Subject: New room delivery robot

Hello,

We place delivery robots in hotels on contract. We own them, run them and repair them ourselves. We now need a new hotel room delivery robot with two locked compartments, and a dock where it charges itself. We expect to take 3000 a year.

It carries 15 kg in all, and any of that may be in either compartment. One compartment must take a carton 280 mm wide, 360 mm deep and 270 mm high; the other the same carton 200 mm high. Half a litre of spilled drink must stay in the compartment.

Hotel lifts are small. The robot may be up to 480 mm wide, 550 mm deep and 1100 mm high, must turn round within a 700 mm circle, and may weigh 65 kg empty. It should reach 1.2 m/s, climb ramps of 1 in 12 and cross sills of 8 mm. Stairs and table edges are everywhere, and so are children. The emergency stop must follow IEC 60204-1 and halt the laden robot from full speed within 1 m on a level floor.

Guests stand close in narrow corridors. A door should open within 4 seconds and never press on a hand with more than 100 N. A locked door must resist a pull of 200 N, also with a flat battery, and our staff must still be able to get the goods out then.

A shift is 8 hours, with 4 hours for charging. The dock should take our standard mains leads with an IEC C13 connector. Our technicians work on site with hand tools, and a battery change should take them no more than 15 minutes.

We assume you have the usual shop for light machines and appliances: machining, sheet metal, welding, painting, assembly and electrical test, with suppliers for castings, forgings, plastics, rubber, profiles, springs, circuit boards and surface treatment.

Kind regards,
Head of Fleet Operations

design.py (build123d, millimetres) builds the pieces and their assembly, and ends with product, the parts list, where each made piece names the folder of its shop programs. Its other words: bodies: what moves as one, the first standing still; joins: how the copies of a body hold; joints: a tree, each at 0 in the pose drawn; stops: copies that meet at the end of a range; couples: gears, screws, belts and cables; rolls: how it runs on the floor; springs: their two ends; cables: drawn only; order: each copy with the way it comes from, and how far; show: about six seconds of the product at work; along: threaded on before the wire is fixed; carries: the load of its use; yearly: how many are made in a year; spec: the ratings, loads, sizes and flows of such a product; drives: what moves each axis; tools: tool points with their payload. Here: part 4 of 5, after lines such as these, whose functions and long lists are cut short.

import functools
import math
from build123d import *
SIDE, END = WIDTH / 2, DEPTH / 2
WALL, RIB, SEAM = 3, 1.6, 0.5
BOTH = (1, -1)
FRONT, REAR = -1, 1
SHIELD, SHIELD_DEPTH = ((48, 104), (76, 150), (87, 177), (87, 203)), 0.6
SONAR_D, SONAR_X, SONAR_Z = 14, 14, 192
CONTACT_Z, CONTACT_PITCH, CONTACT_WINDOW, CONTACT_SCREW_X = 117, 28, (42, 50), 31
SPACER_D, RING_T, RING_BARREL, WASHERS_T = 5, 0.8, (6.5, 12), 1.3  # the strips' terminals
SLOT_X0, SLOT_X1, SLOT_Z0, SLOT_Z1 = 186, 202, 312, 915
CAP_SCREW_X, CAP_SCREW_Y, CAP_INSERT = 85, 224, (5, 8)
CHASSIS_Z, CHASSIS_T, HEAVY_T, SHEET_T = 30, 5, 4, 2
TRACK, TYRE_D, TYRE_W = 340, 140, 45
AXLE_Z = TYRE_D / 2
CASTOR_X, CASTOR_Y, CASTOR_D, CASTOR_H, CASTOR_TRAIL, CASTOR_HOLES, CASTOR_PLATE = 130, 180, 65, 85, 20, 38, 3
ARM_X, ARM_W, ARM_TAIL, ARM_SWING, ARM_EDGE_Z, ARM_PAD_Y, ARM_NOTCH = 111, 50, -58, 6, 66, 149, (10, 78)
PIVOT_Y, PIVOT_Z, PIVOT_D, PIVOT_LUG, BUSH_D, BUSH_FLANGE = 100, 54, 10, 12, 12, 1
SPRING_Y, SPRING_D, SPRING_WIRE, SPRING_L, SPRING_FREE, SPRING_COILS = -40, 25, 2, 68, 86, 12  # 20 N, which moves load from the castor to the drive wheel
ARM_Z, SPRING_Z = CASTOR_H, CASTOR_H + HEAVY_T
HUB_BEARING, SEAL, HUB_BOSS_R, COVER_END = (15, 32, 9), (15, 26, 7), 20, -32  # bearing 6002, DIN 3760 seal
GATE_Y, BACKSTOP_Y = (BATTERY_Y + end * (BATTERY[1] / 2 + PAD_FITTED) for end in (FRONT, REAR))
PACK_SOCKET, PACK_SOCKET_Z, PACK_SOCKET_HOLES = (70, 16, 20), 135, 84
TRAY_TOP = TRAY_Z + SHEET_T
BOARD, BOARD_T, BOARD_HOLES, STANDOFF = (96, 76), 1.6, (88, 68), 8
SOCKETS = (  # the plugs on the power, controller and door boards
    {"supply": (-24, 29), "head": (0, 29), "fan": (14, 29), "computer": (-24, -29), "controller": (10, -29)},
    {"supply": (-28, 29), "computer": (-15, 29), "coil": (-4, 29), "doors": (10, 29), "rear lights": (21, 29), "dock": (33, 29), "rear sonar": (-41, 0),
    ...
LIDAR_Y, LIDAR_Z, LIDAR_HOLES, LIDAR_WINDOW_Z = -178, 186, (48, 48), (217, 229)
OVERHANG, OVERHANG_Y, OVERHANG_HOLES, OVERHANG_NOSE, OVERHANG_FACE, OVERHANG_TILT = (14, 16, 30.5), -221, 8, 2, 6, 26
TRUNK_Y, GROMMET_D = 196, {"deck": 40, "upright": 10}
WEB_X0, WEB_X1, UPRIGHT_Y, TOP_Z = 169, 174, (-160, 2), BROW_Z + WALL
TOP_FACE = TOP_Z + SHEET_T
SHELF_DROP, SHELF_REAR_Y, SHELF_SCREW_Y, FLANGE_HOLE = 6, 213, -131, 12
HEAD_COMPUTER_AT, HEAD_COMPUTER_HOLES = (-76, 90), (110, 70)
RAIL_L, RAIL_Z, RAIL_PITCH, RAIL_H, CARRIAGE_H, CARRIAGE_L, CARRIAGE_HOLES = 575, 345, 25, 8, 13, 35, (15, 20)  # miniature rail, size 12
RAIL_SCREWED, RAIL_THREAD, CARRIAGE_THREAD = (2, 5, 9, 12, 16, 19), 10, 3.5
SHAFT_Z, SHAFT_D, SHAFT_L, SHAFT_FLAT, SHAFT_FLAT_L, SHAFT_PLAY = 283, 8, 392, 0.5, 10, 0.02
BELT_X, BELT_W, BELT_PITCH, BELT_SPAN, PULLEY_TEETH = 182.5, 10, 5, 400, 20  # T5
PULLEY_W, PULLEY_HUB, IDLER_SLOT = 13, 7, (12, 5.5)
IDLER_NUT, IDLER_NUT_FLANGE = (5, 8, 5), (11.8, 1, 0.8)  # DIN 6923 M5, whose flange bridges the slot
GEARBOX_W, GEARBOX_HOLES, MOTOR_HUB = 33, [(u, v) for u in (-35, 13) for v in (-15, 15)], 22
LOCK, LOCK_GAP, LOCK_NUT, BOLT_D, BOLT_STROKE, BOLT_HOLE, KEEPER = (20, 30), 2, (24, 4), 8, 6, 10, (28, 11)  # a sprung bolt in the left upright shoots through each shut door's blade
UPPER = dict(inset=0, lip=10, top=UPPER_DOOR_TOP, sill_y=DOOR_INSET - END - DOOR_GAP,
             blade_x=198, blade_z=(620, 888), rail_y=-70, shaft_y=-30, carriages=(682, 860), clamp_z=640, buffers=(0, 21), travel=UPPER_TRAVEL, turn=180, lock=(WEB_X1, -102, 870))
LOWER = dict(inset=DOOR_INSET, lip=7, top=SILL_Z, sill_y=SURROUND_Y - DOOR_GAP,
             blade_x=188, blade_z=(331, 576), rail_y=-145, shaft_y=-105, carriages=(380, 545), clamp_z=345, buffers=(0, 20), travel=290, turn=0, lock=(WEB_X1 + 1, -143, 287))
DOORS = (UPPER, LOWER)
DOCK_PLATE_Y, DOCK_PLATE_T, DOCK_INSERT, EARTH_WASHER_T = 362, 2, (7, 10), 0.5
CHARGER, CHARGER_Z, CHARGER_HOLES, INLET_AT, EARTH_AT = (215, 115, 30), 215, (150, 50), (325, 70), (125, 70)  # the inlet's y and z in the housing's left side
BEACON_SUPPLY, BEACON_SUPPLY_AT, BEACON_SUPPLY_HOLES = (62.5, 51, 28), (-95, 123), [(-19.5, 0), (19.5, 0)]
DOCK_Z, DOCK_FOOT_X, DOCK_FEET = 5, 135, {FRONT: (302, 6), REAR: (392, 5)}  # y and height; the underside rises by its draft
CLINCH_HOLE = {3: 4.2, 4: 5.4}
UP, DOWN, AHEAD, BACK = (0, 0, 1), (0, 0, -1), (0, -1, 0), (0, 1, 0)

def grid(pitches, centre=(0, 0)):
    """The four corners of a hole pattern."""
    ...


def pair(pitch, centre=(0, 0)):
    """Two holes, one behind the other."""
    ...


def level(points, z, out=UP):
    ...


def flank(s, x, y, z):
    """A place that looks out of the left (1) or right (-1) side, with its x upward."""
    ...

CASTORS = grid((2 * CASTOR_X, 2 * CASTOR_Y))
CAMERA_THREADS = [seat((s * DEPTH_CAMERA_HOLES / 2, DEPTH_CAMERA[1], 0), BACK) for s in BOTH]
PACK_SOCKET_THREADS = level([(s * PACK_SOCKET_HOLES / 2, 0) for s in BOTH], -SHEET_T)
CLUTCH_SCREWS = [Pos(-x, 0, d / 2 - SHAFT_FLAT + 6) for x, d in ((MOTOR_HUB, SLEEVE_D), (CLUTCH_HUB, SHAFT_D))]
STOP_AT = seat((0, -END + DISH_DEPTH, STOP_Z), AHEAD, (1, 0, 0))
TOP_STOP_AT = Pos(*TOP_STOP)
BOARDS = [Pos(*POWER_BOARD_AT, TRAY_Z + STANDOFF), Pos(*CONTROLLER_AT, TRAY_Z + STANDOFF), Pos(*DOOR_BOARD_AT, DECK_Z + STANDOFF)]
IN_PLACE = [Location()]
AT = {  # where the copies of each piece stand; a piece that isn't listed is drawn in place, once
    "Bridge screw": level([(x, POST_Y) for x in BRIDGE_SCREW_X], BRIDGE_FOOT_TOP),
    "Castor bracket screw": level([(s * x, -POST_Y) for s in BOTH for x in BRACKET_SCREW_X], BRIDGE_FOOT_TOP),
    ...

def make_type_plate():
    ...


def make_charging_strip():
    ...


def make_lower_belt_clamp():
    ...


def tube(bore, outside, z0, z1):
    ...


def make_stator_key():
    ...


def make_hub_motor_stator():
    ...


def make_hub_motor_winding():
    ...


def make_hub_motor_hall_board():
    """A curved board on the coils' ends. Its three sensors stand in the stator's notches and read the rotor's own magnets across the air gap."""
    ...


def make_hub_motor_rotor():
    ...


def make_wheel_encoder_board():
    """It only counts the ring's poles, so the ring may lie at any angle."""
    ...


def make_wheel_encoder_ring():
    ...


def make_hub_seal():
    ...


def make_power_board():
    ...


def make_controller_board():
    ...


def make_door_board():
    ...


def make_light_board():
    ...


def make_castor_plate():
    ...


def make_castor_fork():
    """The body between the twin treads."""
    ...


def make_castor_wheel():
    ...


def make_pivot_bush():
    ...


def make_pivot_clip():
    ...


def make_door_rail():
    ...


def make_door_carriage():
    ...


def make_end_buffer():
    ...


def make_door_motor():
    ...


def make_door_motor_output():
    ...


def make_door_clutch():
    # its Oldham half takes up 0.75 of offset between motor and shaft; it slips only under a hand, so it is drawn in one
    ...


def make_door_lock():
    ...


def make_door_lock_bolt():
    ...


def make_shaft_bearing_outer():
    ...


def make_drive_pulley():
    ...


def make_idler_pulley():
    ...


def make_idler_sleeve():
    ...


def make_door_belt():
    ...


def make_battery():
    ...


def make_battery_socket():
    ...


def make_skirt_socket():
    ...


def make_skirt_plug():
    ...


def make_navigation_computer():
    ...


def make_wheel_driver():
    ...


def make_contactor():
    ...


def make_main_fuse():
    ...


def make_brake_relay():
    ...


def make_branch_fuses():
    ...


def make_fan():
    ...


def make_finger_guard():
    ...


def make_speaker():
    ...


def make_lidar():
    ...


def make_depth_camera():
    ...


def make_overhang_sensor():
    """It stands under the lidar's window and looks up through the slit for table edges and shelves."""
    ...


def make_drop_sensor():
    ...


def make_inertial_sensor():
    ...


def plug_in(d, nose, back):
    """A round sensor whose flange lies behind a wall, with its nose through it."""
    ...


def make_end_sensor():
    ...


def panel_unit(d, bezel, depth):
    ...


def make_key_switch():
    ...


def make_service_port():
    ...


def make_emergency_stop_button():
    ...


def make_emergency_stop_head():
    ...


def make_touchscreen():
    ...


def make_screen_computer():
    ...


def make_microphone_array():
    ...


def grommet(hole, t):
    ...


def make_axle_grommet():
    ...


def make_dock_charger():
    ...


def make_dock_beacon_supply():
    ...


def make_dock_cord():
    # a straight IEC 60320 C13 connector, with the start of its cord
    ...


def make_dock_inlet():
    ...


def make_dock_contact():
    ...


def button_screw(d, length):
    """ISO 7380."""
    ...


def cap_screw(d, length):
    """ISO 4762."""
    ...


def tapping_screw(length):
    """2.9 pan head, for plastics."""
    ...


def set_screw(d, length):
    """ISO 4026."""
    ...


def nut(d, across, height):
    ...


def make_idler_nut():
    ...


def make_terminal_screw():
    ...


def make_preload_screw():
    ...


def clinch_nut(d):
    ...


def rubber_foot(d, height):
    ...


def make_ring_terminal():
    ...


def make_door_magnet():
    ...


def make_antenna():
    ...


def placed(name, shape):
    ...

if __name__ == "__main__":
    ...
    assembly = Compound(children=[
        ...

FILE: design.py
        *placed("Lower belt clamp", make_lower_belt_clamp()),  # Lower belt clamp
        *placed("Charging strip", make_charging_strip()),  # Charging strip
        *placed("Power board", make_power_board()),  # Power board
        *placed("Controller board", make_controller_board()),  # Controller board
        *placed("Door board", make_door_board()),  # Door board
        *placed("Light board", make_light_board()),  # Light board
        *placed("Castor plate", make_castor_plate()),  # Castor plate
        *placed("Castor fork", make_castor_fork()),  # Castor fork
        *placed("Castor wheel", make_castor_wheel()),  # Castor wheel
        *placed("Pivot bush", make_pivot_bush()),  # Pivot bush
        *placed("Pivot clip", make_pivot_clip()),  # Pivot clip
        *placed("Bump stop", tube(7.6, 16, -10, 0)),  # Bump stop
        *placed("Droop stop", tube(7.6, 16, 0, 28)),  # Droop stop
        *placed("Stator key", make_stator_key()),  # Stator key
        *placed("Hub motor stator", make_hub_motor_stator()),  # Hub motor stator
        *placed("Hub motor winding", make_hub_motor_winding()),  # Hub motor winding
        *placed("Hub motor Hall board", make_hub_motor_hall_board()),  # Hub motor Hall board
        *placed("Hub motor rotor", make_hub_motor_rotor()),  # Hub motor rotor
        *placed("Wheel encoder board", make_wheel_encoder_board()),  # Wheel encoder board
        *placed("Wheel encoder ring", make_wheel_encoder_ring()),  # Wheel encoder ring
        *placed("Hub bearing inner", tube(HUB_BEARING[0], 20.4, 0, HUB_BEARING[2])),  # Hub bearing inner
        *placed("Hub bearing outer", tube(20.5, HUB_BEARING[1], 0, HUB_BEARING[2])),  # Hub bearing outer
        *placed("Hub seal", make_hub_seal()),  # Hub seal
        *placed("Door rail", make_door_rail()),  # Door rail
        *placed("Door carriage", make_door_carriage()),  # Door carriage
        *placed("End buffer", make_end_buffer()),  # End buffer
        *placed("Door motor", make_door_motor()),  # Door motor
        *placed("Door motor output", make_door_motor_output()),  # Door motor output
        *placed("Door clutch", make_door_clutch()),  # Door clutch
        *placed("Door lock", make_door_lock()),  # Door lock
        *placed("Door lock bolt", make_door_lock_bolt()),  # Door lock bolt
        *placed("Door lock nut", nut(LOCK[0], *LOCK_NUT)),  # Door lock nut
        *placed("Shaft bearing inner", tube(SHAFT_D, 10.6, -4, 1)),  # Shaft bearing inner
        *placed("Shaft bearing outer", make_shaft_bearing_outer()),  # Shaft bearing outer
        *placed("Drive pulley", make_drive_pulley()),  # Drive pulley
        *placed("Idler pulley", make_idler_pulley()),  # Idler pulley
        *placed("Idler sleeve", make_idler_sleeve()),  # Idler sleeve
        *placed("Door belt", make_door_belt()),  # Door belt
        *placed("End sensor", make_end_sensor()),  # End sensor
        *placed("Door magnet", make_door_magnet()),  # Door magnet
        *placed("Battery", make_battery()),  # Battery
        *placed("Battery socket", make_battery_socket()),  # Battery socket
        *placed("Skirt socket", make_skirt_socket()),  # Skirt socket
        *placed("Skirt plug", make_skirt_plug()),  # Skirt plug
        *placed("Terminal spacer", tube(3.2, SPACER_D, -WALL, 0)),  # Terminal spacer
        *placed("Ring terminal", make_ring_terminal()),  # Ring terminal
        *placed("Navigation computer", make_navigation_computer()),  # Navigation computer
        *placed("Wheel driver", make_wheel_driver()),  # Wheel driver
        *placed("Contactor", make_contactor()),  # Contactor
        *placed("Brake relay", make_brake_relay()),  # Brake relay
        *placed("Main fuse", make_main_fuse()),  # Main fuse
        *placed("Fan", make_fan()),  # Fan
        *placed("Speaker", make_speaker()),  # Speaker
        *placed("Lidar", make_lidar()),  # Lidar
        *placed("Depth camera", make_depth_camera()),  # Depth camera
        *placed("Overhang sensor", make_overhang_sensor()),  # Overhang sensor
        *placed("Drop sensor", make_drop_sensor()),  # Drop sensor
        *placed("Inertial sensor", make_inertial_sensor()),  # Inertial sensor
        *placed("Front sonar", plug_in(SONAR_D, WALL - SHIELD_DEPTH, 10)),  # Front sonar
        *placed("Rear sonar", plug_in(SONAR_D, WALL - SHIELD_DEPTH, 10)),  # Rear sonar
        *placed("Docking receiver", plug_in(6, WALL, 8)),  # Docking receiver
        *placed("Dock beacon", plug_in(6, WALL, 8)),  # Dock beacon
        *placed("Power button", panel_unit(16, 22, 18)),  # Power button
        *placed("Key switch", make_key_switch()),  # Key switch
        *placed("Service port", make_service_port()),  # Service port

        *placed("Panel nut", nut(16, 19, 3)),  # Panel nut
        *placed("Key switch nut", nut(12, 15, 3)),  # Key switch nut
        *placed("Dock contact nut", nut(12, 15, 3)),  # Dock contact nut
        *placed("Emergency stop button", make_emergency_stop_button()),  # Emergency stop button
        *placed("Emergency stop head", make_emergency_stop_head()),  # Emergency stop head
        *placed("Touchscreen", make_touchscreen()),  # Touchscreen
        *placed("Screen computer", make_screen_computer()),  # Screen computer
        *placed("Antenna", make_antenna()),  # Antenna
        *placed("Microphone array", make_microphone_array()),  # Microphone array
        *placed("Deck grommet", grommet(GROMMET_D["deck"], HEAVY_T)),  # Deck grommet
        *placed("Upright grommet", grommet(GROMMET_D["upright"], WEB_X1 - WEB_X0)),  # Upright grommet
        *placed("Axle grommet", make_axle_grommet()),  # Axle grommet
        *placed("Branch fuses", make_branch_fuses()),  # Branch fuses
        *placed("Dock earth washer", tube(4.3, 8, 0, EARTH_WASHER_T)),  # Dock earth washer
        *placed("Finger guard", make_finger_guard()),  # Finger guard
        *placed("Type plate", make_type_plate()),  # Type plate
        *placed("Liner pad", rubber_foot(20, 5)),  # Liner pad
        *placed("Dock charger", make_dock_charger()),  # Dock charger
        *placed("Dock inlet", make_dock_inlet()),  # Dock inlet
        *placed("Dock cord", make_dock_cord()),  # Dock cord
        *placed("Dock beacon supply", make_dock_beacon_supply()),  # Dock beacon supply
        *placed("Dock front foot", rubber_foot(12, DOCK_FEET[FRONT][1])),  # Dock front foot
        *placed("Dock rear foot", rubber_foot(12, DOCK_FEET[REAR][1])),  # Dock rear foot
        *placed("Dock contact", make_dock_contact()),  # Dock contact
        *placed("Pivot cheek screw", button_screw(5, 10)),  # Pivot cheek screw
        *placed("Bridge screw", cap_screw(5, 10)),  # Bridge screw
        *placed("Castor bracket screw", cap_screw(5, 10)),  # Castor bracket screw
        *placed("Castor screw", cap_screw(5, 12)),  # Castor screw
        *placed("Upright screw", cap_screw(5, 12)),  # Upright screw
        *placed("Top plate screw", cap_screw(5, 12)),  # Top plate screw
        *placed("Battery tray screw", button_screw(5, 8)),  # Battery tray screw
        *placed("Idler screw", button_screw(5, 25)),  # Idler screw
        *placed("Idler nut", make_idler_nut()),  # Idler nut
        *placed("Castor nut", nut(5, 8, 4.7)),  # Castor nut
        *placed("Dock earth nut", nut(4, 7, 3.2)),  # Dock earth nut
        *placed("Post screw", button_screw(6, 16)),  # Post screw
        *placed("Axle clamp screw", cap_screw(6, 35)),  # Axle clamp screw
        *placed("Deck screw", cap_screw(6, 16)),  # Deck screw
        *placed("Preload screw", make_preload_screw()),  # Preload screw
        *placed("Preload nut", nut(8, 13, 6.8)),  # Preload nut
        *placed("Tray screw", button_screw(4, 6)),  # Tray screw
        *placed("Lidar bracket screw", button_screw(4, 8)),  # Lidar bracket screw
        *placed("Motor bracket screw", button_screw(4, 6)),  # Motor bracket screw
        *placed("Skirt screw", button_screw(4, 6)),  # Skirt screw
        *placed("Dock charger screw", button_screw(4, 6)),  # Dock charger screw
        *placed("Module screw", button_screw(4, 8)),  # Module screw
        *placed("Switchgear screw", button_screw(4, 8)),  # Switchgear screw
        *placed("Speaker screw", button_screw(4, 8)),  # Speaker screw
        *placed("Brake relay screw", button_screw(4, 8)),  # Brake relay screw
        *placed("Camera bracket screw", button_screw(4, 6)),  # Camera bracket screw
        *placed("Gate screw", button_screw(4, 10)),  # Gate screw
        *placed("Strap screw", button_screw(4, 8)),  # Strap screw
        *placed("Surround screw", button_screw(4, 8)),  # Surround screw
        *placed("Rear panel screw", button_screw(4, 8)),  # Rear panel screw
        *placed("Shell screw", button_screw(4, 8)),  # Shell screw
        *placed("Door motor screw", button_screw(4, 8)),  # Door motor screw
        *placed("Skirt tab screw", button_screw(4, 8)),  # Skirt tab screw
        *placed("Collar screw", button_screw(4, 6)),  # Collar screw
        *placed("Shelf screw", button_screw(4, 10)),  # Shelf screw
        *placed("Dock earth screw", button_screw(4, 10)),  # Dock earth screw
        *placed("Fan screw", button_screw(4, 22)),  # Fan screw
        *placed("Hub screw", button_screw(3, 8)),  # Hub screw
        *placed("Lidar screw", button_screw(3, 10)),  # Lidar screw
        *placed("Overhang sensor screw", button_screw(3, 10)),  # Overhang sensor screw
        *placed("Battery socket screw", button_screw(3, 8)),  # Battery socket screw
        *placed("Dock supply screw", button_screw(3, 6)),  # Dock supply screw
        *placed("Drop sensor screw", button_screw(3, 8)),  # Drop sensor screw
        *placed("Depth camera screw", button_screw(3, 8)),  # Depth camera screw
        *placed("Inertial sensor screw", button_screw(3, 8)),  # Inertial sensor screw
        *placed("Lower clamp screw", button_screw(3, 8)),  # Lower clamp screw
        *placed("Carriage screw", button_screw(3, 5)),  # Carriage screw
        *placed("Board screw", button_screw(3, 6)),  # Board screw
        *placed("Charging strip screw", button_screw(3, 6)),  # Charging strip screw
        *placed("Terminal screw", make_terminal_screw()),  # Terminal screw
        *placed("Rail screw", cap_screw(3, 8)),  # Rail screw
        *placed("Liner screw", tapping_screw(9.5)),  # Liner screw
        *placed("Upper clamp screw", tapping_screw(9.5)),  # Upper clamp screw
        *placed("Door screw", tapping_screw(9.5)),  # Door screw
        *placed("Light board screw", tapping_screw(9.5)),  # Light board screw
        *placed("Contact block screw", tapping_screw(9.5)),  # Contact block screw
        *placed("Skirt socket screw", tapping_screw(9.5)),  # Skirt socket screw
        *placed("Microphone screw", tapping_screw(9.5)),  # Microphone screw
        *placed("Cap screw", button_screw(4, 10)),  # Cap screw
        *placed("Cap insert", tube(4, CAP_INSERT[0], -CAP_INSERT[1], 0)),  # Cap insert
        *placed("Dock screw", button_screw(6, 10)),  # Dock screw
        *placed("Dock insert", tube(6, DOCK_INSERT[0], -DOCK_INSERT[1], 0)),  # Dock insert
        *placed("Output set screw", set_screw(4, 6)),  # Output set screw
        *placed("Pulley set screw", set_screw(4, 6)),  # Pulley set screw
        *placed("Tray nut", clinch_nut(4)),  # Tray nut
        *placed("Gate nut", clinch_nut(4)),  # Gate nut
        *placed("Module nut", clinch_nut(4)),  # Module nut
        *placed("Shelf nut", clinch_nut(4)),  # Shelf nut
        *placed("Surround nut", clinch_nut(4)),  # Surround nut
        *placed("Rear panel nut", clinch_nut(4)),  # Rear panel nut
        *placed("Shell nut", clinch_nut(4)),  # Shell nut
        *placed("Lower clamp nut", clinch_nut(3)),  # Lower clamp nut
        *placed("Board standoff", tube(3, CLINCH_HOLE[3], 0, STANDOFF)),  # Board standoff
    ])


# ---------------------------------------------------------------- pieces
def made(name, material, finish):
    return {"folder": name.lower().replace(" ", "_"), "material": material, "finish": finish}


def bought(what, material, finish, grams, threads=()):
    return {"bought": what, "material": material, "finish": finish, "grams": grams, **({"threads": threads} if threads else {})}


def tapped(d, places, depth):
    return [{"male": False, "d": d, "pitch": PITCH[d], "from": list(place.position), "to": list((place * Pos(0, 0, -depth)).position)} for place in places]


def stud(d, pitch, z0, z1):
    return [{"male": True, "d": d, "pitch": pitch, "from": [0, 0, z0], "to": [0, 0, z1]}]


PITCH = {3: 0.5, 4: 0.7, 5: 0.8, 6: 1, 8: 1.25, 12: 1, 16: 1, 20: 1}
STEEL, WHITE = "mild steel S235", "#f4f2ee plastic"
CASTOR = "twin-wheel swivel castor, top plate 50 x 50 with holes at 38, 65 polyurethane on ball bearings, 50 kg"
HUB_MOTOR = "frameless outer-rotor brushless motor 104 x 24, 27 slots, 30 poles, 24 V 150 W, 5 N m, 12 N m peak, with three Hall sensors in the stator"
RAIL = "profile rail and carriage miniature 12, standard, 575 long, 2.84 kN"
DOOR_MOTOR = "worm gear motor 24 V 70 rpm, 1.6 N m, 58 x 40, hollow shaft 14 x 9.5, self-locking, suppressed, with Hall encoder"
DOOR_LOCK = "solenoid shot bolt, barrel M20 x 1, bolt 8, stroke 6, sprung out, 24 V 0.3 A, pull 3 N, 900 N across, with release cord"
SHAFT_BEARING = "flanged ball bearing F688 8 x 16 x 5"
IDLER = "idler timing pulley T5, 20 teeth, on two ball bearings, bore 5"
SONAR = "ultrasonic sensor 14 mm, 5 V, on a serial bus"
SKIRT_CONNECTOR = "keyed latching connector pair, 12 ways, 13 A a way, socket with screw ears"
STOP_BUTTON = "low-profile emergency stop button, 16 mm hole, 30 mm head, latching, 2 NC"

PIECES = {
    "Chassis plate": made("Chassis plate", STEEL, "black paint"),
    "Rear bridge": made("Rear bridge", STEEL, "black paint"),
    "Deck": made("Deck", STEEL, "black paint"),
    "Pivot cheek": made("Pivot cheek", STEEL, "zinc steel"),
    "Left rocker": made("Left rocker", STEEL, "zinc steel"),
    "Right rocker": made("Right rocker", STEEL, "zinc steel"),
    "Axle plate": made("Axle plate", STEEL, "zinc steel"),
    "Battery tray": made("Battery tray", STEEL, "zinc steel"),
    "Battery gate": made("Battery gate", STEEL, "zinc steel"),
    "Electronics tray": made("Electronics tray", STEEL, "zinc steel"),
    "Lidar bracket": made("Lidar bracket", STEEL, "zinc steel"),
    "Camera bracket": made("Camera bracket", STEEL, "zinc steel"),
    "Left castor bracket": made("Left castor bracket", STEEL, "zinc steel"),
    "Right castor bracket": made("Right castor bracket", STEEL, "zinc steel"),
    "Skirt strap": made("Skirt strap", STEEL, "zinc steel"),
    "Motor bracket": made("Motor bracket", STEEL, "zinc steel"),
    "Dock plate": made("Dock plate", STEEL, "zinc steel"),
    "Pivot pin": made("Pivot pin", "free-cutting steel 11SMnPb30", "zinc steel"),
    "Post": made("Post", "free-cutting steel 11SMnPb30", "zinc steel"),
    "Spring guide": made("Spring guide", "aluminium 6061-T6", "aluminium"),
    "Axle clamp": made("Axle clamp", "aluminium 6061-T6", "aluminium"),
    "Suspension spring": made("Suspension spring", "spring steel", "blackened steel"),
    "Wheel axle": made("Wheel axle", "steel C45", "blackened steel"),
    "Cross shaft": made("Cross shaft", "stainless steel 303", "stainless steel"),
    "Hub shell": made("Hub shell", "aluminium A380", "dark grey paint"),
    "Hub cover": made("Hub cover", "aluminium A380", "dark grey paint"),
    "Tyre": made("Tyre", "rubber NR", "black rubber"),
    "Battery pad": made("Battery pad", "foam", "black foam"),
    "Screen tape": made("Screen tape", "foam", "black foam"),
    "Left upright": made("Left upright", "aluminium 6063-T6", "aluminium"),
    "Right upright": made("Right upright", "aluminium 6063-T6", "aluminium"),
    "Rear upright": made("Rear upright", "aluminium 6063-T6", "aluminium"),
    "Shelf": made("Shelf", "aluminium 5052-H32", "aluminium"),
    "Top plate": made("Top plate", "aluminium 5052-H32", "aluminium"),
    "Upper left bracket": made("Upper left bracket", "aluminium 5052-H32", "dark grey anodised aluminium"),
    "Upper right bracket": made("Upper right bracket", "aluminium 5052-H32", "dark grey anodised aluminium"),
    "Lower left bracket": made("Lower left bracket", "aluminium 5052-H32", "dark grey anodised aluminium"),
    "Lower right bracket": made("Lower right bracket", "aluminium 5052-H32", "dark grey anodised aluminium"),
    "Front skirt": made("Front skirt", "ABS", WHITE),
    "Rear skirt": made("Rear skirt", "ABS", WHITE),
    "Collar": made("Collar", "ABS", WHITE),
    "Left side shell": made("Left side shell", "ABS", WHITE),
    "Right side shell": made("Right side shell", "ABS", WHITE),
    "Rear panel": made("Rear panel", "ABS", WHITE),
    "Front surround": made("Front surround", "ABS", WHITE),
    "Upper liner": made("Upper liner", "ABS", WHITE),
    "Lower liner": made("Lower liner", "ABS", WHITE),
    "Kerb": made("Kerb", "ABS", WHITE),
    "Upper door": made("Upper door", "ABS", WHITE),
    "Lower door": made("Lower door", "ABS", WHITE),
    "Top cap": made("Top cap", "ABS", WHITE),
    "Dock housing": made("Dock housing", "ABS V0", WHITE),
    "Contact block": made("Contact block", "ABS V0", "black plastic"),
    "Left light lens": made("Left light lens", "PC", "#a8ecff plastic"),
    "Right light lens": made("Right light lens", "PC", "#a8ecff plastic"),
    "Upper belt clamp": made("Upper belt clamp", "PA6-GF30", "black plastic"),
    "Lower belt clamp": made("Lower belt clamp", "PA6-GF30", "black plastic"),
    "Charging strip": made("Charging strip", "brass C260", "nickel"),
    "Power board": made("Power board", "FR4", "green"),
    "Controller board": made("Controller board", "FR4", "green"),
    "Door board": made("Door board", "FR4", "green"),
    "Light board": made("Light board", "FR4", "green"),
    "Castor plate": bought(CASTOR, "zinc steel", "zinc steel", 90),
    "Castor fork": bought(CASTOR, "zinc steel", "zinc steel", 120),
    "Castor wheel": bought(CASTOR, "polyurethane", "dark grey plastic", 75),
    "Pivot bush": bought("flanged plain bush 10 x 12 x 7, flange 18, plastic", "acetal", "grey plastic", 0.6),
    "Pivot clip": {"bought": "DIN6799 8"},
    "Bump stop": bought("rubber buffer sleeve 16 x 10, to grip M8", "rubber", "black rubber", 2),
    "Droop stop": bought("rubber buffer sleeve 16 x 28, to grip M8", "rubber", "black rubber", 6),
    "Stator key": bought("parallel key DIN 6885 A 4 x 4 x 10", "steel", "steel", 1.2),
    "Hub motor stator": bought(HUB_MOTOR, "electrical steel", "steel", 620),
    "Hub motor winding": bought(HUB_MOTOR, "copper", "copper", 260),
    "Hub motor Hall board": bought(HUB_MOTOR, "FR4", "green plastic", 3),
    "Hub motor rotor": bought(HUB_MOTOR, "steel", "nickel", 370),
    "Wheel encoder board": bought("incremental magnetic encoder head 1024 lines with two locating pegs, 5 V", "FR4", "green plastic", 4),
    "Wheel encoder ring": bought("multipole magnet ring 50 x 40 x 4 for a magnetic encoder", "ferrite", "black", 11),
    "Hub bearing inner": {"bought": "BEARING 6002"},
    "Hub bearing outer": {"bought": "BEARING 6002"},
    "Hub seal": bought("rotary shaft seal 15 x 26 x 7, type A, nbr", "rubber NBR", "black rubber", 5),
    "Door rail": bought(RAIL, "bearing steel", "ground steel", 374),
    "Door carriage": bought(RAIL, "bearing steel", "ground steel", 34, tapped(3, level(grid(CARRIAGE_HOLES), CARRIAGE_H), CARRIAGE_THREAD)),
    "End buffer": bought("rubber buffer 10 x 3 on an M3 x 13 stud", "steel", "black rubber", 1.5, stud(3, 0.5, 0, -RAIL_H - 5)),
    "Door motor": bought(DOOR_MOTOR, "zinc", "zinc steel", 400, tapped(4, [flank(1, GEARBOX_W / 2, y, z) for y, z in GEARBOX_HOLES], 7)),
    "Door motor output": bought(DOOR_MOTOR, "steel", "steel", 30),
    "Door clutch": bought("friction slip clutch 1.1 N m with Oldham coupling, 26 x 46, bores 14 and 8", "steel", "blackened steel", 85, tapped(4, CLUTCH_SCREWS, 5.5)),
    "Door lock": bought(DOOR_LOCK, "steel", "zinc steel", 50, stud(LOCK[0], 1, 0, -LOCK[1])),
    "Door lock bolt": bought(DOOR_LOCK, "stainless steel", "stainless steel", 10),
    "Door lock nut": bought("panel nut M20 x 1", "brass", "nickel", 6, tapped(LOCK[0], [Pos(0, 0, LOCK_NUT[1])], LOCK_NUT[1])),
    "Shaft bearing inner": bought(SHAFT_BEARING, "bearing steel", "steel", 1.5),
    "Shaft bearing outer": bought(SHAFT_BEARING, "bearing steel", "steel", 3),
    "Drive pulley": bought("narrow T5 timing pulley with a thrust boss, 20 teeth, bore 8", "aluminium 6061", "aluminium", 30, tapped(4, [flank(1, 10, 0, (PULLEY_W + PULLEY_HUB) / 2)], 6)),
    "Idler pulley": bought(IDLER, "aluminium 6061", "aluminium", 28),
    "Idler sleeve": bought(IDLER, "steel", "steel", 6),
    "Door belt": {**bought("timing belt T5, 10 wide, endless, 900 long, 180 teeth", "rubber", "black rubber", 22), "flexible": True},
    "End sensor": bought("Hall effect end sensor M6, 5 V, three-core lead", "brass", "nickel", 6, stud(6, 1, 0, 18)),
    "Door magnet": {"bought": "MAGNET 5x2"},
    "Battery": bought("slide-in LiFePO4 battery pack 25.6 V 20 Ah with BMS protection, thermistor, charge gauge on CAN, switch input, standby output 0.2 A and one-way charge port", "ABS", "blue plastic", 5000),
    "Battery socket": bought("floating blind-mate battery connector, 3 x 50 A and 8 signal ways", "PA6", "black plastic", 45, tapped(3, PACK_SOCKET_THREADS, 7)),
    "Skirt socket": bought(SKIRT_CONNECTOR, "PA6", "black plastic", 8),
    "Skirt plug": bought(SKIRT_CONNECTOR, "PA6", "black plastic", 8),
    "Terminal spacer": bought("brass spacer sleeve 3.2 x 5 x 3", "brass", "nickel", 0.3),
    "Ring terminal": bought("crimp ring terminal M3, angled, 1.5 to 2.5 mm2", "copper", "tin", 1),
    "Navigation computer": bought("fanless navigation computer 12 V 15 W", "aluminium", "dark grey paint", 650),
    "Wheel driver": bought("dual hub motor servo driver 24 V, 2 x 15 A, 30 A peak, CAN, with isolated quick-stop input and brake output", "aluminium", "black paint", 430),
    "Contactor": bought("DC contactor 50 A, coil 24 V 2 W, with NC mirror contact", "PA6", "black plastic", 160),
    "Brake relay": bought("motor shorting relay, 4 NC 30 A, coil 24 V 2 W with two inputs through diodes", "PA6", "black plastic", 80),
    "Main fuse": bought("bolt-down fuse 40 A 58 V in its holder", "PA6", "black plastic", 45),
    "Fan": bought("fan 60 x 15, 12 V 1.5 W", "PBT", "black plastic", 35),
    "Speaker": bought("boxed speaker 40 mm, 4 ohm 5 W", "ABS", "black plastic", 70),
    "Lidar": bought("time-of-flight lidar scanner 25 m, 5 V 2.5 W, USB", "PC", "black plastic", 170, tapped(3, level(grid(LIDAR_HOLES), 0, DOWN), 7)),
    "Depth camera": bought("depth camera 0.15 to 3 m, field 68 x 45 degrees, 5 V 2 W, USB", "aluminium", "black paint", 50, tapped(3, CAMERA_THREADS, 7)),
    "Overhang sensor": bought("multizone time-of-flight sensor 4 m, field 45 x 45 degrees, 5 V 0.5 W, USB", "PC", "black plastic", 8, tapped(3, level(pair(OVERHANG_HOLES), 0, DOWN), 7)),
    "Drop sensor": bought("infrared floor drop sensor 5 V", "ABS", "black plastic", 8),
    "Inertial sensor": bought("six-axis inertial sensor 5 V, USB", "aluminium", "red paint", 25),
    "Front sonar": bought(SONAR, "aluminium", "black paint", 6),
    "Rear sonar": bought(SONAR, "aluminium", "black paint", 6),
    "Docking receiver": bought("infrared docking receiver 5 V", "PC", "black plastic", 1),
    "Dock beacon": bought("infrared docking beacon 5 V", "PC", "black plastic", 1),
    "Power button": bought("push button 16 mm, momentary, 24 V 2 A", "stainless steel", "stainless steel", 14, stud(16, 1, 0, -10)),
    "Key switch": bought("key switch 12 mm, two poles, three positions (run, off, push), 24 V 1 A", "zinc", "dark grey paint", 12, stud(12, 1, 0, -10)),
    "Service port": bought("USB panel socket 16 mm with cap", "PA6", "grey plastic", 10, stud(16, 1, 0, -10)),
    "Panel nut": bought("panel nut M16 x 1", "brass", "nickel", 3, tapped(16, [Pos(0, 0, 3)], 3)),
    "Key switch nut": bought("panel nut M12 x 1", "brass", "nickel", 2, tapped(12, [Pos(0, 0, 3)], 3)),
    "Dock contact nut": bought("panel nut M12 x 1", "brass", "nickel", 2, tapped(12, [Pos(0, 0, 3)], 3)),
    "Emergency stop button": bought(STOP_BUTTON, "PA6", "black plastic", 16, stud(16, 1, 0, -11)),
    "Emergency stop head": bought(STOP_BUTTON, "PA6", "#c8202c plastic", 7),
    "Touchscreen": bought("touchscreen 10.1 inch 1920 x 1080, 12 V 5 W", "glass", "#4058b8 plastic", 450),
    "Screen computer": bought("Android computer 12 V 6 W with Wi-Fi, 4G and amplifier", "FR4", "green plastic", 130),
    "Antenna": bought("self-adhesive flexible antenna 50 x 14, Wi-Fi and 4G", "PET", "black plastic", 2),
    "Microphone array": bought("six-microphone array 5 V, USB", "FR4", "green plastic", 16),
    "Deck grommet": bought("rubber grommet for a 40 hole in 4 sheet", "rubber", "black rubber", 4),
    "Upright grommet": bought("rubber grommet for a 10 hole in 5 sheet", "rubber", "black rubber", 0.7),
    "Axle grommet": bought("rubber cable bush for a 9 hole", "rubber", "black rubber", 0.3),
    "Branch fuses": bought("block of three mini blade fuses 58 V: 5 A, 5 A and 10 A", "PA6", "black plastic", 30),
    "Dock earth washer": bought("toothed lock washer DIN 6797 A 4.3", "spring steel", "zinc steel", 0.1),
    "Finger guard": bought("wire finger guard 60 x 60", "steel", "chrome", 7),
    "Type plate": bought("self-adhesive type plate 34 x 16 x 0.5", "PET", "dark grey plastic", 0.4),
    "Liner pad": {"bought": "FOOT 20x5"},
    "Dock charger": bought("enclosed LiFePO4 charger 29.2 V 8 A, earthed, fused, with robot detection", "aluminium", "aluminium", 800, tapped(4, level(grid(CHARGER_HOLES), 0, DOWN), 7)),
    "Dock inlet": bought("IEC C14 inlet, snap-in, for a 3 mm wall", "PA6", "black plastic", 10),
    "Dock cord": bought("mains lead with straight IEC C13 connector", "PVC", "black plastic", 40),
    "Dock beacon supply": bought("enclosed power supply 5 V 15 W, 3 A, 62.5 x 51 x 28", "steel", "zinc steel", 130, tapped(3, level(BEACON_SUPPLY_HOLES, 0, DOWN), 5)),
    "Dock front foot": {"bought": "FOOT 12x6"},
    "Dock rear foot": {"bought": "FOOT 12x5"},
    "Dock contact": bought("spring-loaded charging contact M12, 15 A", "brass", "brass", 24, stud(12, 1, 0, -22)),
    "Pivot cheek screw": {"bought": "ISO7380 M5x10 with thread lock"},
    "Bridge screw": {"bought": "ISO4762 M5x10 with thread lock"},
    "Castor bracket screw": {"bought": "ISO4762 M5x10 with thread lock"},
    "Castor screw": {"bought": "ISO4762 M5x12 with thread lock"},
    "Upright screw": {"bought": "ISO4762 M5x12 with thread lock"},
    "Top plate screw": {"bought": "ISO4762 M5x12 with thread lock"},
    "Battery tray screw": {"bought": "ISO7380 M5x8 with thread lock"},
    "Idler screw": {"bought": "ISO7380 M5x25 with thread lock"},
    "Idler nut": bought("flange nut M5, smooth, class 8, zinc plated, DIN 6923", "steel, class 8", "zinc steel", 2.1, tapped(5, [Pos(0, 0, IDLER_NUT[2])], IDLER_NUT[2])),
    "Castor nut": {"bought": "ISO4032 M5"},
    "Dock earth nut": {"bought": "ISO4032 M4"},
    "Post screw": {"bought": "ISO7380 M6x16 with thread lock"},
    "Axle clamp screw": {"bought": "ISO4762 M6x35 with thread lock"},
    "Deck screw": {"bought": "ISO4762 M6x16 with thread lock"},
    "Preload screw": {"bought": "ISO4017 M8x130"},
    "Preload nut": {"bought": "ISO4032 M8"},
    "Tray screw": {"bought": "ISO7380 M4x6 with thread lock"},
    "Lidar bracket screw": {"bought": "ISO7380 M4x8 with thread lock"},
    "Motor bracket screw": {"bought": "ISO7380 M4x6 with thread lock"},
    "Skirt screw": {"bought": "ISO7380 M4x6"},
    "Dock charger screw": {"bought": "ISO7380 M4x6 with thread lock"},
    "Module screw": {"bought": "ISO7380 M4x8 with thread lock"},
    "Switchgear screw": {"bought": "ISO7380 M4x8"},
    "Speaker screw": {"bought": "ISO7380 M4x8"},
    "Brake relay screw": {"bought": "ISO7380 M4x8"},
    "Camera bracket screw": {"bought": "ISO7380 M4x6 with thread lock"},
    "Gate screw": {"bought": "ISO7380 M4x10"},
    "Strap screw": {"bought": "ISO7380 M4x8 with thread lock"},
    "Surround screw": {"bought": "ISO7380 M4x8"},
    "Rear panel screw": {"bought": "ISO7380 M4x8"},
    "Shell screw": {"bought": "ISO7380 M4x8"},
    "Door motor screw": {"bought": "ISO7380 M4x8 with thread lock"},
    "Skirt tab screw": {"bought": "ISO7380 M4x8"},
    "Collar screw": {"bought": "ISO7380 M4x6"},
    "Shelf screw": {"bought": "ISO7380 M4x10 with thread lock"},
    "Dock earth screw": {"bought": "ISO7380 M4x10"},
    "Fan screw": {"bought": "ISO7380 M4x22"},
    "Hub screw": {"bought": "ISO7380 M3x8 with thread lock"},
    "Lidar screw": {"bought": "ISO7380 M3x10"},
    "Overhang sensor screw": {"bought": "ISO7380 M3x10"},
    "Battery socket screw": {"bought": "ISO7380 M3x8"},
    "Dock supply screw": {"bought": "ISO7380 M3x6 with thread lock"},
    "Drop sensor screw": {"bought": "ISO7380 M3x8"},
    "Depth camera screw": {"bought": "ISO7380 M3x8 with thread lock"},
    "Inertial sensor screw": {"bought": "ISO7380 M3x8 with thread lock"},
    "Lower clamp screw": {"bought": "ISO7380 M3x8"},
    "Carriage screw": {"bought": "ISO7380 M3x5 with thread lock"},
    "Board screw": {"bought": "ISO7380 M3x6"},
    "Charging strip screw": {"bought": "ISO7380 M3x6"},
    "Terminal screw": bought("screw M3 x 8 with captive spring washer and plain washer", "steel", "zinc steel", 0.8, stud(3, 0.5, -WASHERS_T, -8)),
    "Rail screw": {"bought": "ISO4762 M3x8 with thread lock"},
    "Liner screw": {"bought": "TAPPING 2.9x9.5"},
    "Upper clamp screw": {"bought": "TAPPING 2.9x9.5"},
    "Door screw": {"bought": "TAPPING 2.9x9.5"},
    "Light board screw": {"bought": "TAPPING 2.9x9.5"},
    "Contact block screw": {"bought": "TAPPING 2.9x9.5"},
    "Skirt socket screw": {"bought": "TAPPING 2.9x9.5"},
    "Microphone screw": {"bought": "TAPPING 2.9x9.5"},
    "Cap screw": {"bought": "ISO7380 M4x10"},
    "Cap insert": {"bought": "INSERT M4x8"},
    "Dock screw": {"bought": "ISO7380 M6x10"},
    "Dock insert": {"bought": "INSERT M6x10"},
    "Output set screw": {"bought": "ISO4026 M4x6 with thread lock"},
    "Pulley set screw": {"bought": "ISO4026 M4x6 with thread lock"},
    "Tray nut": {"bought": "CLINCH M4"},
    "Gate nut": {"bought": "CLINCH M4"},
    "Module nut": {"bought": "CLINCH M4"},
    "Shelf nut": {"bought": "CLINCH M4"},
    "Surround nut": {"bought": "CLINCH M4"},
    "Rear panel nut": {"bought": "CLINCH M4"},
    "Shell nut": {"bought": "CLINCH M4"},
    "Lower clamp nut": {"bought": "CLINCH M3"},
    "Board standoff": {"bought": "STANDOFF M3x8"},
}


def every(*names):
    """All copies of these pieces."""
    return [f"{name}-{k + 1}" for name in names for k in range(len(AT.get(name, IN_PLACE)))]


def share(k, parts, *names):
    """Of these pieces' copies, cut into so many equal parts, part k."""
    return [copy for name in names for n, copy in enumerate(every(name)) if n * parts // len(every(name)) == k]


def joined(name, hosts, how):
    """Joins each copy of a piece to its host; the copies are dealt out to the hosts evenly, in order."""
    copies = every(name)
    return [[copy, hosts[n * len(hosts) // len(copies)], how] for n, copy in enumerate(copies)]


# ---------------------------------------------------------------- what moves
HANDS, LEVELS = ("left", "right"), ("upper", "lower")
DOCK = [name for name in PIECES if name.startswith("Dock ")]
FEED = -BELT_PITCH * PULLEY_TEETH / 360  # mm of door a degree of its shaft
TRIP = 600
FLOORS = ["Shelf-1", "Shelf-2", "Top plate-1"]
ROCKERS = every("Left rocker", "Right rocker")
BODIES, JOINTS, STOPS, COUPLES, SPRINGS, DRIVES = {"chassis": ["Chassis plate-1"]}, [], [], [], [], []

for k, (hand, s) in enumerate(zip(HANDS, BOTH)):
    arm, wheel, n = f"{hand} arm", f"{hand} wheel", k + 1
    BODIES[arm] = ([ROCKERS[k]] + share(2 * k, 4, "Castor plate", "Castor screw", "Castor nut", "Drop sensor", "Drop sensor screw")
                   + share(k, 2, "Pivot bush", "Axle clamp", "Axle plate", "Axle clamp screw", "Wheel axle", "Stator key", "Hub motor stator", "Hub motor winding", "Hub motor Hall board", "Wheel encoder board", "Hub bearing inner", "Axle grommet"))
    BODIES[wheel] = share(k, 2, "Hub shell", "Hub cover", "Hub screw", "Hub motor rotor", "Wheel encoder ring", "Hub bearing outer", "Hub seal", "Tyre")
    JOINTS += [{"name": f"{hand} suspension", "type": "hinge", "on": "chassis", "moves": arm, "at": [s * ARM_X, PIVOT_Y, PIVOT_Z], "axis": [1, 0, 0], "range": [-ARM_SWING, ARM_SWING]},
               {"name": wheel, "type": "hinge", "on": arm, "moves": wheel, "at": [s * TRACK / 2, 0, AXLE_Z], "axis": [1, 0, 0]}]
    STOPS += [{"joint": f"{hand} suspension", "at": way * ARM_SWING, "between": [ROCKERS[k], f"{stop}-{n}"]} for way, stop in zip(BOTH, ("Droop stop", "Bump stop"))]
    SPRINGS += [{"copy": f"Suspension spring-{n}", "from": [arm, [s * ARM_X, SPRING_Y, SPRING_Z]], "to": ["chassis", [s * ARM_X, SPRING_Y, SPRING_Z + SPRING_L]]}]
    DRIVES += [{"joint": wheel, "by": [f"Hub motor stator-{n}", f"Hub motor rotor-{n}"], "rated": 5, "peak": 12, "speed": 1230}]

for n, (x, y) in enumerate(CASTORS, 1):
    fork, wheel, carrier = f"castor fork {n}", f"castor wheel {n}", "chassis" if y < 0 else f"{HANDS[x < 0]} arm"
    BODIES[fork], BODIES[wheel] = [f"Castor fork-{n}"], [f"Castor wheel-{n}"]
    JOINTS += [{"name": f"castor swivel {n}", "type": "hinge", "on": carrier, "moves": fork, "at": [x, y, CASTOR_H - 10], "axis": [0, 0, 1]},
               {"name": wheel, "type": "hinge", "on": fork, "moves": wheel, "at": [x, y + CASTOR_TRAIL, CASTOR_D / 2], "axis": [1, 0, 0]}]

for k, (which, door) in enumerate(zip(LEVELS, DOORS)):
    leaf, shaft, bolt, title = f"{which} door", f"{which} door shaft", f"{which} bolt", which.title()
    travel = sorted((0, door["travel"]))
    BODIES[leaf] = every(f"{title} door", f"{title} left bracket", f"{title} right bracket", f"{title} belt clamp", f"{title} clamp screw") + share(k, 2, "Door screw", "Door carriage", "Carriage screw", "Door magnet")
    BODIES[shaft] = share(k, 2, "Cross shaft", "Door motor output", "Door clutch", "Output set screw", "Drive pulley", "Pulley set screw", "Shaft bearing inner")
    BODIES[bolt] = share(k, 2, "Door lock bolt")
    JOINTS += [{"name": bolt, "type": "slide", "on": "chassis", "moves": bolt, "at": list(AT["Door lock"][k].position), "axis": [-1, 0, 0], "range": [0, BOLT_STROKE]},
               {"name": leaf, "type": "slide", "on": "chassis", "moves": leaf, "at": [door["blade_x"], door["rail_y"], door["carriages"][0]], "axis": [0, 0, 1], "range": travel, "after": {bolt: BOLT_STROKE}},
               {"name": shaft, "type": "hinge", "on": "chassis", "moves": shaft, "at": [0, door["shaft_y"], SHAFT_Z], "axis": [1, 0, 0], "range": sorted(round(at / FEED, 1) for at in travel),
                "after": {bolt: BOLT_STROKE}, "holds_by": [f"Door motor-{k + 1}", f"Door motor output-{k + 1}"]}]
    STOPS += [{"joint": leaf, "at": at, "between": [f"Door carriage-{4 * k + n}", f"End buffer-{4 * k + n}"]} for n, at in enumerate(travel, 1)]
    COUPLES += [{"follows": leaf, "drive": shaft, "ratio": FEED, "between": [f"{title} belt clamp-{n}", f"Drive pulley-{2 * k + n}"], "belt": f"Door belt-{2 * k + n}"} for n in (1, 2)]
    # the bridge's current limit sets the torque; the brake is the self-locking worm
    DRIVES += [{"joint": shaft, "by": [f"Door motor-{k + 1}", f"Door motor output-{k + 1}"], "rated": 0.8, "peak": 0.82, "speed": 400, "brake": True},
               {"joint": bolt, "by": share(k, 2, "Door lock", "Door lock bolt"), "rated": 3, "peak": 3, "speed": 100}]
    for n, (hand, s) in enumerate(zip(HANDS, BOTH), 2 * k + 1):
        idler = f"{which} {hand} idler"
        BODIES[idler] = [f"Idler pulley-{n}"]
        JOINTS += [{"name": idler, "type": "hinge", "on": "chassis", "moves": idler, "at": [s * BELT_X, door["shaft_y"], SHAFT_Z + BELT_SPAN], "axis": [1, 0, 0]}]
        COUPLES += [{"follows": idler, "drive": shaft, "between": [f"Idler pulley-{n}", f"Drive pulley-{n}"], "belt": f"Door belt-{n}"}]
BODIES["lower door"] += every("Lower clamp nut")

BODIES["stop button"], BODIES["top stop button"] = [[copy] for copy in every("Emergency stop head")]
BODIES["dock"] = every(*DOCK)
JOINTS += [{"name": "stop button", "type": "slide", "on": "chassis", "moves": "stop button", "at": list(STOP_AT.position), "axis": list(BACK), "range": [0, 4]},
           {"name": "top stop button", "type": "slide", "on": "chassis", "moves": "top stop button", "at": list(TOP_STOP_AT.position), "axis": list(DOWN), "range": [0, 4]},
           {"name": "undock", "type": "slide", "on": "chassis", "moves": "dock", "at": [0, END, CONTACT_Z], "axis": list(BACK), "range": [0, TRIP], "loose": True}]

JOINS = [
    *joined("Pivot bush", ROCKERS, "press"),
    *joined("Bump stop", every("Preload screw"), "press"),
    *joined("Droop stop", every("Preload screw"), "press"),
    *joined("Hub motor stator", every("Wheel axle"), "press"),
    *joined("Hub bearing outer", ["Hub cover-1", "Hub shell-1", "Hub cover-2", "Hub shell-2"], "press"),
    *joined("Axle grommet", every("Wheel axle"), "press"),
    *joined("Hub seal", every("Hub cover"), "press"),
    *joined("Hub motor rotor", every("Hub shell"), "glue"),
    *joined("Tyre", every("Hub shell"), "glue"),
    *joined("Wheel encoder board", every("Hub motor stator"), "glue"),
    *joined("Wheel encoder ring", every("Hub cover"), "glue"),
    *joined("Board standoff", ["Electronics tray-1", "Electronics tray-1", "Deck-1", "Top plate-1"], "press"),  # standoffs and nuts clinch themselves into the sheet
    *joined("Module nut", every("Electronics tray"), "press"),
    *joined("Tray nut", every("Battery tray"), "press"),
    *joined("Gate nut", every("Battery tray"), "press"),
    *joined("Battery pad", every("Battery tray", "Battery gate"), "glue"),
    *joined("Shelf nut", FLOORS[:2], "press"),
    *joined("Surround nut", FLOORS, "press"),
    *joined("Rear panel nut", FLOORS, "press"),
    *joined("Shell nut", FLOORS[2:], "press"),
    *joined("Lower clamp nut", every("Lower left bracket", "Lower right bracket"), "press"),
    *joined("Liner pad", FLOORS[:2], "glue"),
    *joined("Kerb", every("Lower liner", "Upper liner"), "glue"),
    *joined("Shaft bearing outer", 2 * every("Left upright", "Right upright"), "press"),
    *joined("Door magnet", ["Upper belt clamp-1", "Lower belt clamp-1"], "glue"),
    *joined("Left light lens", every("Front skirt", "Rear skirt"), "glue"),
    *joined("Right light lens", every("Front skirt", "Rear skirt"), "glue"),
    *joined("Front sonar", every("Front skirt"), "glue"),
    *joined("Type plate", every("Front skirt"), "glue"),
    *joined("Rear sonar", every("Rear skirt"), "glue"),
    *joined("Docking receiver", every("Contact block"), "glue"),
    *joined("Screen tape", every("Top cap"), "glue"),
    *joined("Touchscreen", every("Screen tape"), "glue"),
    *joined("Cap insert", every("Top cap"), "press"),  # knurled, and set hot
    *joined("Antenna", every("Top cap"), "glue"),
    *joined("Dock beacon", every("Dock housing"), "glue"),
    *joined("Dock insert", every("Dock housing"), "press"),  # knurled, and set hot
    *joined("Dock inlet", every("Dock housing"), "snap"),
    *joined("Dock cord", every("Dock inlet"), "press"),  # its contacts grip the inlet's pins
    *joined("Dock front foot", every("Dock housing"), "glue"),
    *joined("Dock rear foot", every("Dock housing"), "glue"),
]


# ---------------------------------------------------------------- order of assembly
def put(copies, way=None, travel=60):
    return [{"put": copies, **({"from": list(way), "travel": travel} if way else {})}]


def axial(copies, travel=30, sense=1):
    """Steps that bring copies in along their own axes, those of one direction together."""
    ways = {}
    for copy in copies:
        name, n = copy.rsplit("-", 1)
        ways.setdefault(tuple(round(sense * v, 4) + 0 for v in Plane(AT[name][int(n) - 1]).z_dir), []).append(copy)
    return [step for way, group in ways.items() for step in put(group, way, travel)]


def aside(name, steps, way, travel):
    """A group that is built on the bench, and then brought in."""
    return [{"group": name, "steps": steps}, *put([f"@{name}"], way, travel)]


def corner_steps(k):
    """A castor and the drop sensor beside it."""
    own = functools.partial(share, k, 4)
    return (put(own("Castor plate", "Castor fork", "Castor wheel"), DOWN, 90) + put(own("Castor nut")[::2], BACK, 15) + put(own("Castor nut")[1::2], AHEAD, 15)
            + put(own("Drop sensor"), UP) + axial(own("Castor screw", "Drop sensor screw")))


def wheel_steps(k):
    """A hub motor on its rocker. Each bearing is pressed into its seat by the outer ring; a guide holds the shell against the magnets' pull as it slides on."""
    own = functools.partial(share, k, 2)
    out, inward = (BOTH[k], 0, 0), (-BOTH[k], 0, 0)
    bearings = [share(2 * k + n, 4, "Hub bearing inner", "Hub bearing outer") for n in range(2)]
    shell = put(own("Hub shell")) + put(bearings[1], inward) + put(own("Hub motor rotor"), inward) + put(own("Tyre"), out)
    cover = put(own("Hub cover")) + put(bearings[0], out) + put(own("Wheel encoder ring"), out) + put(own("Hub seal"), inward)
    rocker = put([ROCKERS[k]]) + axial(own("Pivot bush")) + corner_steps(2 * k) + put(own("Pivot cheek"), DOWN) + axial(own("Pivot pin"), 70) + put(own("Pivot clip"), UP, 30)
    return (put(own("Wheel axle")) + put(own("Stator key"), UP) + put(own("Hub motor stator", "Hub motor winding", "Hub motor Hall board"), out) + put(own("Wheel encoder board"), inward, 80)
            + aside(f"{HANDS[k]} hub cover", cover, inward, 80) + aside(f"{HANDS[k]} hub shell", shell, out, 70) + axial(own("Hub screw", "Axle grommet"))
            + put(own("Axle clamp"), UP, 90) + aside(f"{HANDS[k]} rocker", rocker, UP, 160) + put(own("Axle plate"), DOWN, 90) + axial(own("Axle clamp screw"), 50))


def upright_steps(k):
    """A front upright, with the cross shafts' bearings pressed in on the bench."""
    bearings = [copy for name in ("Shaft bearing inner", "Shaft bearing outer") for copy in every(name)[k::2]]
    return aside(f"{HANDS[k]} upright", put(every(f"{HANDS[k].title()} upright")) + axial(bearings), UP, 60)


def drive_steps(k):
    """A door's motor, shaft and belts."""
    own = functools.partial(share, k, 2)
    motor = put(own("Door motor", "Door motor output")) + put(own("Motor bracket"), (-BOTH[k], 0, 0)) + axial(own("Door motor screw")) + put(own("Door clutch"), (BOTH[k], 0, 0))
    return (aside(f"{LEVELS[k]} door motor", motor, UP, 750) + axial(own("Motor bracket screw")) + put(own("Cross shaft"), (1, 0, 0), 420)
            + axial(own("Drive pulley"), 50) + axial(own("Output set screw", "Pulley set screw"), 15)
            + axial(own("Idler pulley", "Idler sleeve")) + axial(own("Idler screw"), 40) + axial(own("Idler nut")) + [{"put": own("Door belt"), "in_place": "wound"}])  # endless belts, looped on while the idlers are slack


def floor_steps(k):
    """A shelf or the top plate, with its nuts pressed in."""
    fitted = share(k, 2, "Shelf nut") if k < 2 else every("Shell nut")
    return put([FLOORS[k]]) + axial(fitted + share(k, 3, "Surround nut", "Rear panel nut"), 10) + (put(share(k, 2, "Liner pad"), UP) if k < 2 else put(share(3, 4, "Board standoff"), DOWN))


def door_steps(k):
    title = LEVELS[k].title()
    nuts = axial(every("Lower clamp nut"), 10) if DOORS[k] is LOWER else []
    leaf = put(every(f"{title} door")) + put(every(f"{title} left bracket", f"{title} right bracket"), BACK, 100) + nuts + axial(share(k, 2, "Door screw"))
    group, hang = aside(f"{LEVELS[k]} door leaf", leaf, AHEAD, 220)
    hang["aside"] = {f"Door lock bolt-{k + 1}": [-BOLT_STROKE, 0, 0]}
    if DOORS[k] is LOWER:  # it goes in raised, so that its blade's tail passes the slot
        raised = [0, 0, SLOT_Z0 - LOWER["lock"][2] + KEEPER[1] + 4]
        hang = {"put": hang["put"], "path": [raised, [0, -220, 0]], "aside": {**hang["aside"], **dict.fromkeys(share(k, 2, "Door carriage"), raised)}}
    return [group, hang] + axial(share(k, 2, "Carriage screw"))


def skirt_steps(k, inward):
    """A skirt's lights and its connector."""
    own = functools.partial(share, k, 2)
    return (put(own("Left light lens", "Right light lens"), -Vector(inward), 80) + put(own("Light board"), inward, 260) + put(own("Skirt socket", "Skirt plug"), inward, 260)
            + axial(own("Light board screw", "Skirt socket screw")))


ORDER = (

    put(every("Chassis plate")) + put(every("Rear bridge", "Left castor bracket", "Right castor bracket"), UP) + axial(every("Bridge screw", "Castor bracket screw"))
    + put(every("Speaker"), UP) + axial(every("Speaker screw")) + corner_steps(1) + corner_steps(3)
    + put(every("Preload nut"), UP) + put(every("Droop stop"), UP)
    + aside("left wheel unit", wheel_steps(0), UP, 160) + aside("right wheel unit", wheel_steps(1), UP, 160)
    + axial(every("Pivot cheek screw")) + put(every("Suspension spring"), UP)
    + put(every("Bump stop"), UP, 80) + put(every("Spring guide"), UP) + axial(every("Preload screw"), 150)
    + aside("battery tray", put(every("Battery tray")) + axial(every("Tray nut", "Gate nut"), 10) + axial(["Battery pad-1"])
            + put(every("Battery socket"), BACK) + axial(every("Battery socket screw")), UP, 150) + axial(every("Battery tray screw"))
    + aside("electronics", put(every("Electronics tray")) + put(share(0, 2, "Board standoff") + every("Module nut"), DOWN, 20)
            + put(every("Navigation computer", "Wheel driver", "Power board", "Controller board"), UP) + axial(every("Module screw") + share(0, 2, "Board screw"), 50), UP, 160)
    + axial(every("Tray screw")) + put(every("Fan", "Contactor", "Main fuse", "Branch fuses"), UP) + put(every("Finger guard"), UP) + axial(every("Fan screw", "Switchgear screw"))
    + put(every("Post"), UP, 200) + axial(every("Post screw"))
    + aside("frame", put(every("Deck")) + put(share(2, 4, "Board standoff"), DOWN) + put(every("Deck grommet"), UP)
            + aside("lidar", put(every("Lidar bracket")) + put(every("Lidar", "Overhang sensor"), UP) + axial(every("Lidar screw", "Overhang sensor screw")), DOWN, 60)
            + aside("camera", put(every("Camera bracket")) + put(every("Depth camera"), AHEAD) + axial(every("Depth camera screw")), UP, 60)
            + put(every("Skirt strap", "Brake relay"), DOWN) + axial(every("Strap screw", "Brake relay screw", "Lidar bracket screw", "Camera bracket screw"))
            + upright_steps(0) + upright_steps(1) + put(every("Rear upright"), UP) + axial(every("Upright screw", "Upright grommet")), UP, 220)
    + axial(every("Deck screw")) + put(every("Door board", "Inertial sensor"), UP) + axial(share(2, 4, "Board screw") + every("Inertial sensor screw"))
    + aside("collar", put(every("Collar")) + axial(every("Power button", "Key switch", "Service port")) + axial(every("Panel nut")[:2] + every("Key switch nut")), UP, 750)
    + axial(every("Collar screw"), 40)
    + [step for k in range(4) for step in axial(share(k, 4, "Door rail", "Door carriage"))] + axial(every("Rail screw", "End buffer")) + axial(every("End sensor"), sense=-1)
    + axial(every("Door lock", "Door lock bolt"), 40) + axial(every("Door lock nut"), 40) + drive_steps(0) + drive_steps(1)
    + aside("lower shelf", floor_steps(0), UP, 660) + axial(share(0, 2, "Shelf screw")) + aside("upper shelf", floor_steps(1), UP, 360) + axial(share(1, 2, "Shelf screw"))
    + aside("top plate", floor_steps(2), UP, 80) + axial(every("Top plate screw")) + put(every("Screen computer"), UP) + axial(share(3, 4, "Board screw"))
    + [step for tub, kerb in zip(("Lower liner", "Upper liner"), every("Kerb")) for step in aside(tub.lower(), put(every(tub)) + put([kerb], AHEAD), AHEAD, 450)]
    + axial(every("Liner screw")) + put(every("Front surround"), AHEAD, 100) + axial(every("Surround screw"))
    + door_steps(1) + put(["Lower belt clamp-2"], (-1, 0, 0)) + put(["Upper belt clamp-2"], (-1, 0, 0))
    + [step for k in range(2) for step in aside(f"{LEVELS[k]} clamp", put([f"{LEVELS[k].title()} belt clamp-1"]) + axial(share(k, 2, "Door magnet"), sense=-1), (1, 0, 0), 40)]
    + axial(every("Lower clamp screw")) + door_steps(0) + axial(every("Upper clamp screw"))
    + [{"put": [f"{hand.title()} side shell-1"], "path": [[0, 0, 6], [s * 130, 0, 0]]} for hand, s in zip(HANDS, BOTH)] + axial(every("Shell screw"))
    + aside("cap", put(every("Top cap")) + put(every("Screen tape"), UP) + put(every("Touchscreen"), UP) + put(every("Microphone array"), DOWN)
            + axial(every("Microphone screw", "Cap insert")) + axial(every("Antenna"), 10)
            + axial(share(1, 2, "Emergency stop button", "Emergency stop head"), 60) + axial(every("Panel nut")[3:], 40), UP, 80)
    + [{**put(share(0, 2, "Cap screw"), DOWN)[0], "aside": dict.fromkeys(BODIES["upper door"], [0, 0, UPPER["travel"]])}]  # with the upper door unlocked by its release cord and lowered
    + axial(share(1, 2, "Cap screw"), 60) + put(every("Rear panel"), BACK) + axial(every("Rear panel screw"), 40)
    + put(every("Battery"), AHEAD, 340) + aside("gate", put(every("Battery gate")) + axial(["Battery pad-2"]), AHEAD, 140) + axial(every("Gate screw"))
    + aside("front skirt", put(every("Front skirt")) + skirt_steps(0, BACK) + axial(every("Front sonar")) + put(every("Type plate"), AHEAD)
            + axial(share(0, 2, "Emergency stop button", "Emergency stop head"), 60) + axial(every("Panel nut")[2:3], 40), AHEAD, 270)
    + aside("rear skirt", put(every("Rear skirt")) + skirt_steps(1, AHEAD) + axial(every("Rear sonar"))
            + aside("contacts", put(every("Contact block")) + axial(every("Charging strip")) + axial(every("Charging strip screw", "Docking receiver", "Terminal spacer"))
                    + axial(every("Ring terminal")) + axial(every("Terminal screw")), AHEAD, 250)
            + axial(every("Contact block screw")), BACK, 260)
    + axial(every("Skirt screw", "Skirt tab screw"), 15)
    + aside("dock", put(every("Dock housing")) + axial(every("Dock contact", "Dock inlet")) + axial(every("Dock contact nut", "Dock beacon", "Dock insert"))
            + aside("charger", put(every("Dock plate")) + axial(every("Dock charger", "Dock beacon supply")) + axial(every("Dock charger screw", "Dock supply screw", "Dock earth screw"))
                    + axial(every("Dock earth washer")) + axial(every("Dock earth nut")), BACK, 80)
            + axial(every("Dock screw", "Dock cord"), 40) + put(every("Dock front foot", "Dock rear foot"), DOWN), BACK, 100)
)


# ---------------------------------------------------------------- cables
def lead(d, finish, *corners, on=None):
    """A cable through corners, each bent to a little over three diameters; its last bend and end may lie on another body."""
    points = [Vector(corner) for corner in corners]
    ways = [(b - a).normalized() for a, b in zip(points, points[1:])]
    stations = [(points[0], ways[0])]
    for corner, before, after in zip(points[1:], ways, ways[1:]):
        back = max(3.4 * d * math.tan(math.radians(before.get_angle(after)) / 2), d)
        stations += [(corner - before * back, before), (corner + after * back, after)]
    stations.append((points[-1], ways[-1]))
    return {"d": d, "finish": f"{finish} rubber", "through": [[on if on and k >= len(stations) - 4 else "chassis", list(at), list(way)] for k, (at, way) in enumerate(stations)]}


def plug(board, name, z, off=0):
    """The start of a cable that rises from a board's socket to z."""
    at = (BOARDS[board] * Pos(*SOCKETS[board][name])).position
    return (at.X + off, at.Y, at.Z + BOARD_T), (at.X + off, at.Y, z)


def into(board, name, z, off=0):
    return plug(board, name, z, off)[::-1]


def port(centre, size, x, y):
    """The end of a cable that runs level from y into a socket of a unit on the tray."""
    return (centre[0] + x, y, TRAY_TOP + 16), (centre[0] + x, math.copysign(size[1] / 2 + 2, y), TRAY_TOP + 16)


def pack(x, y):
    """The start of a cable that runs level from the battery's socket to y."""
    return (x, BACKSTOP_Y + PACK_SOCKET[2] / 2, PACK_SOCKET_Z), (x, y, PACK_SOCKET_Z)


def riser(i, j, z0, z1):
    """A cable's place in the deck's grommet."""
    return (8 * i, TRUNK_Y + 8 * j, z0), (8 * i, TRUNK_Y + 8 * j, z1)


def trunk(x, socket_x):
    """Up behind the liners, over the top plate, and into a socket of the screen computer."""
    to_x, to_y = HEAD_COMPUTER_AT[0] + socket_x, HEAD_COMPUTER_AT[1] + 40
    return (x, SHELF_REAR_Y + 9, SHAFT_Z + 7), (x, SHELF_REAR_Y + 9, TOP_FACE + 4), (to_x, to_y + 22, HEAD_Z), (to_x, to_y, HEAD_Z)
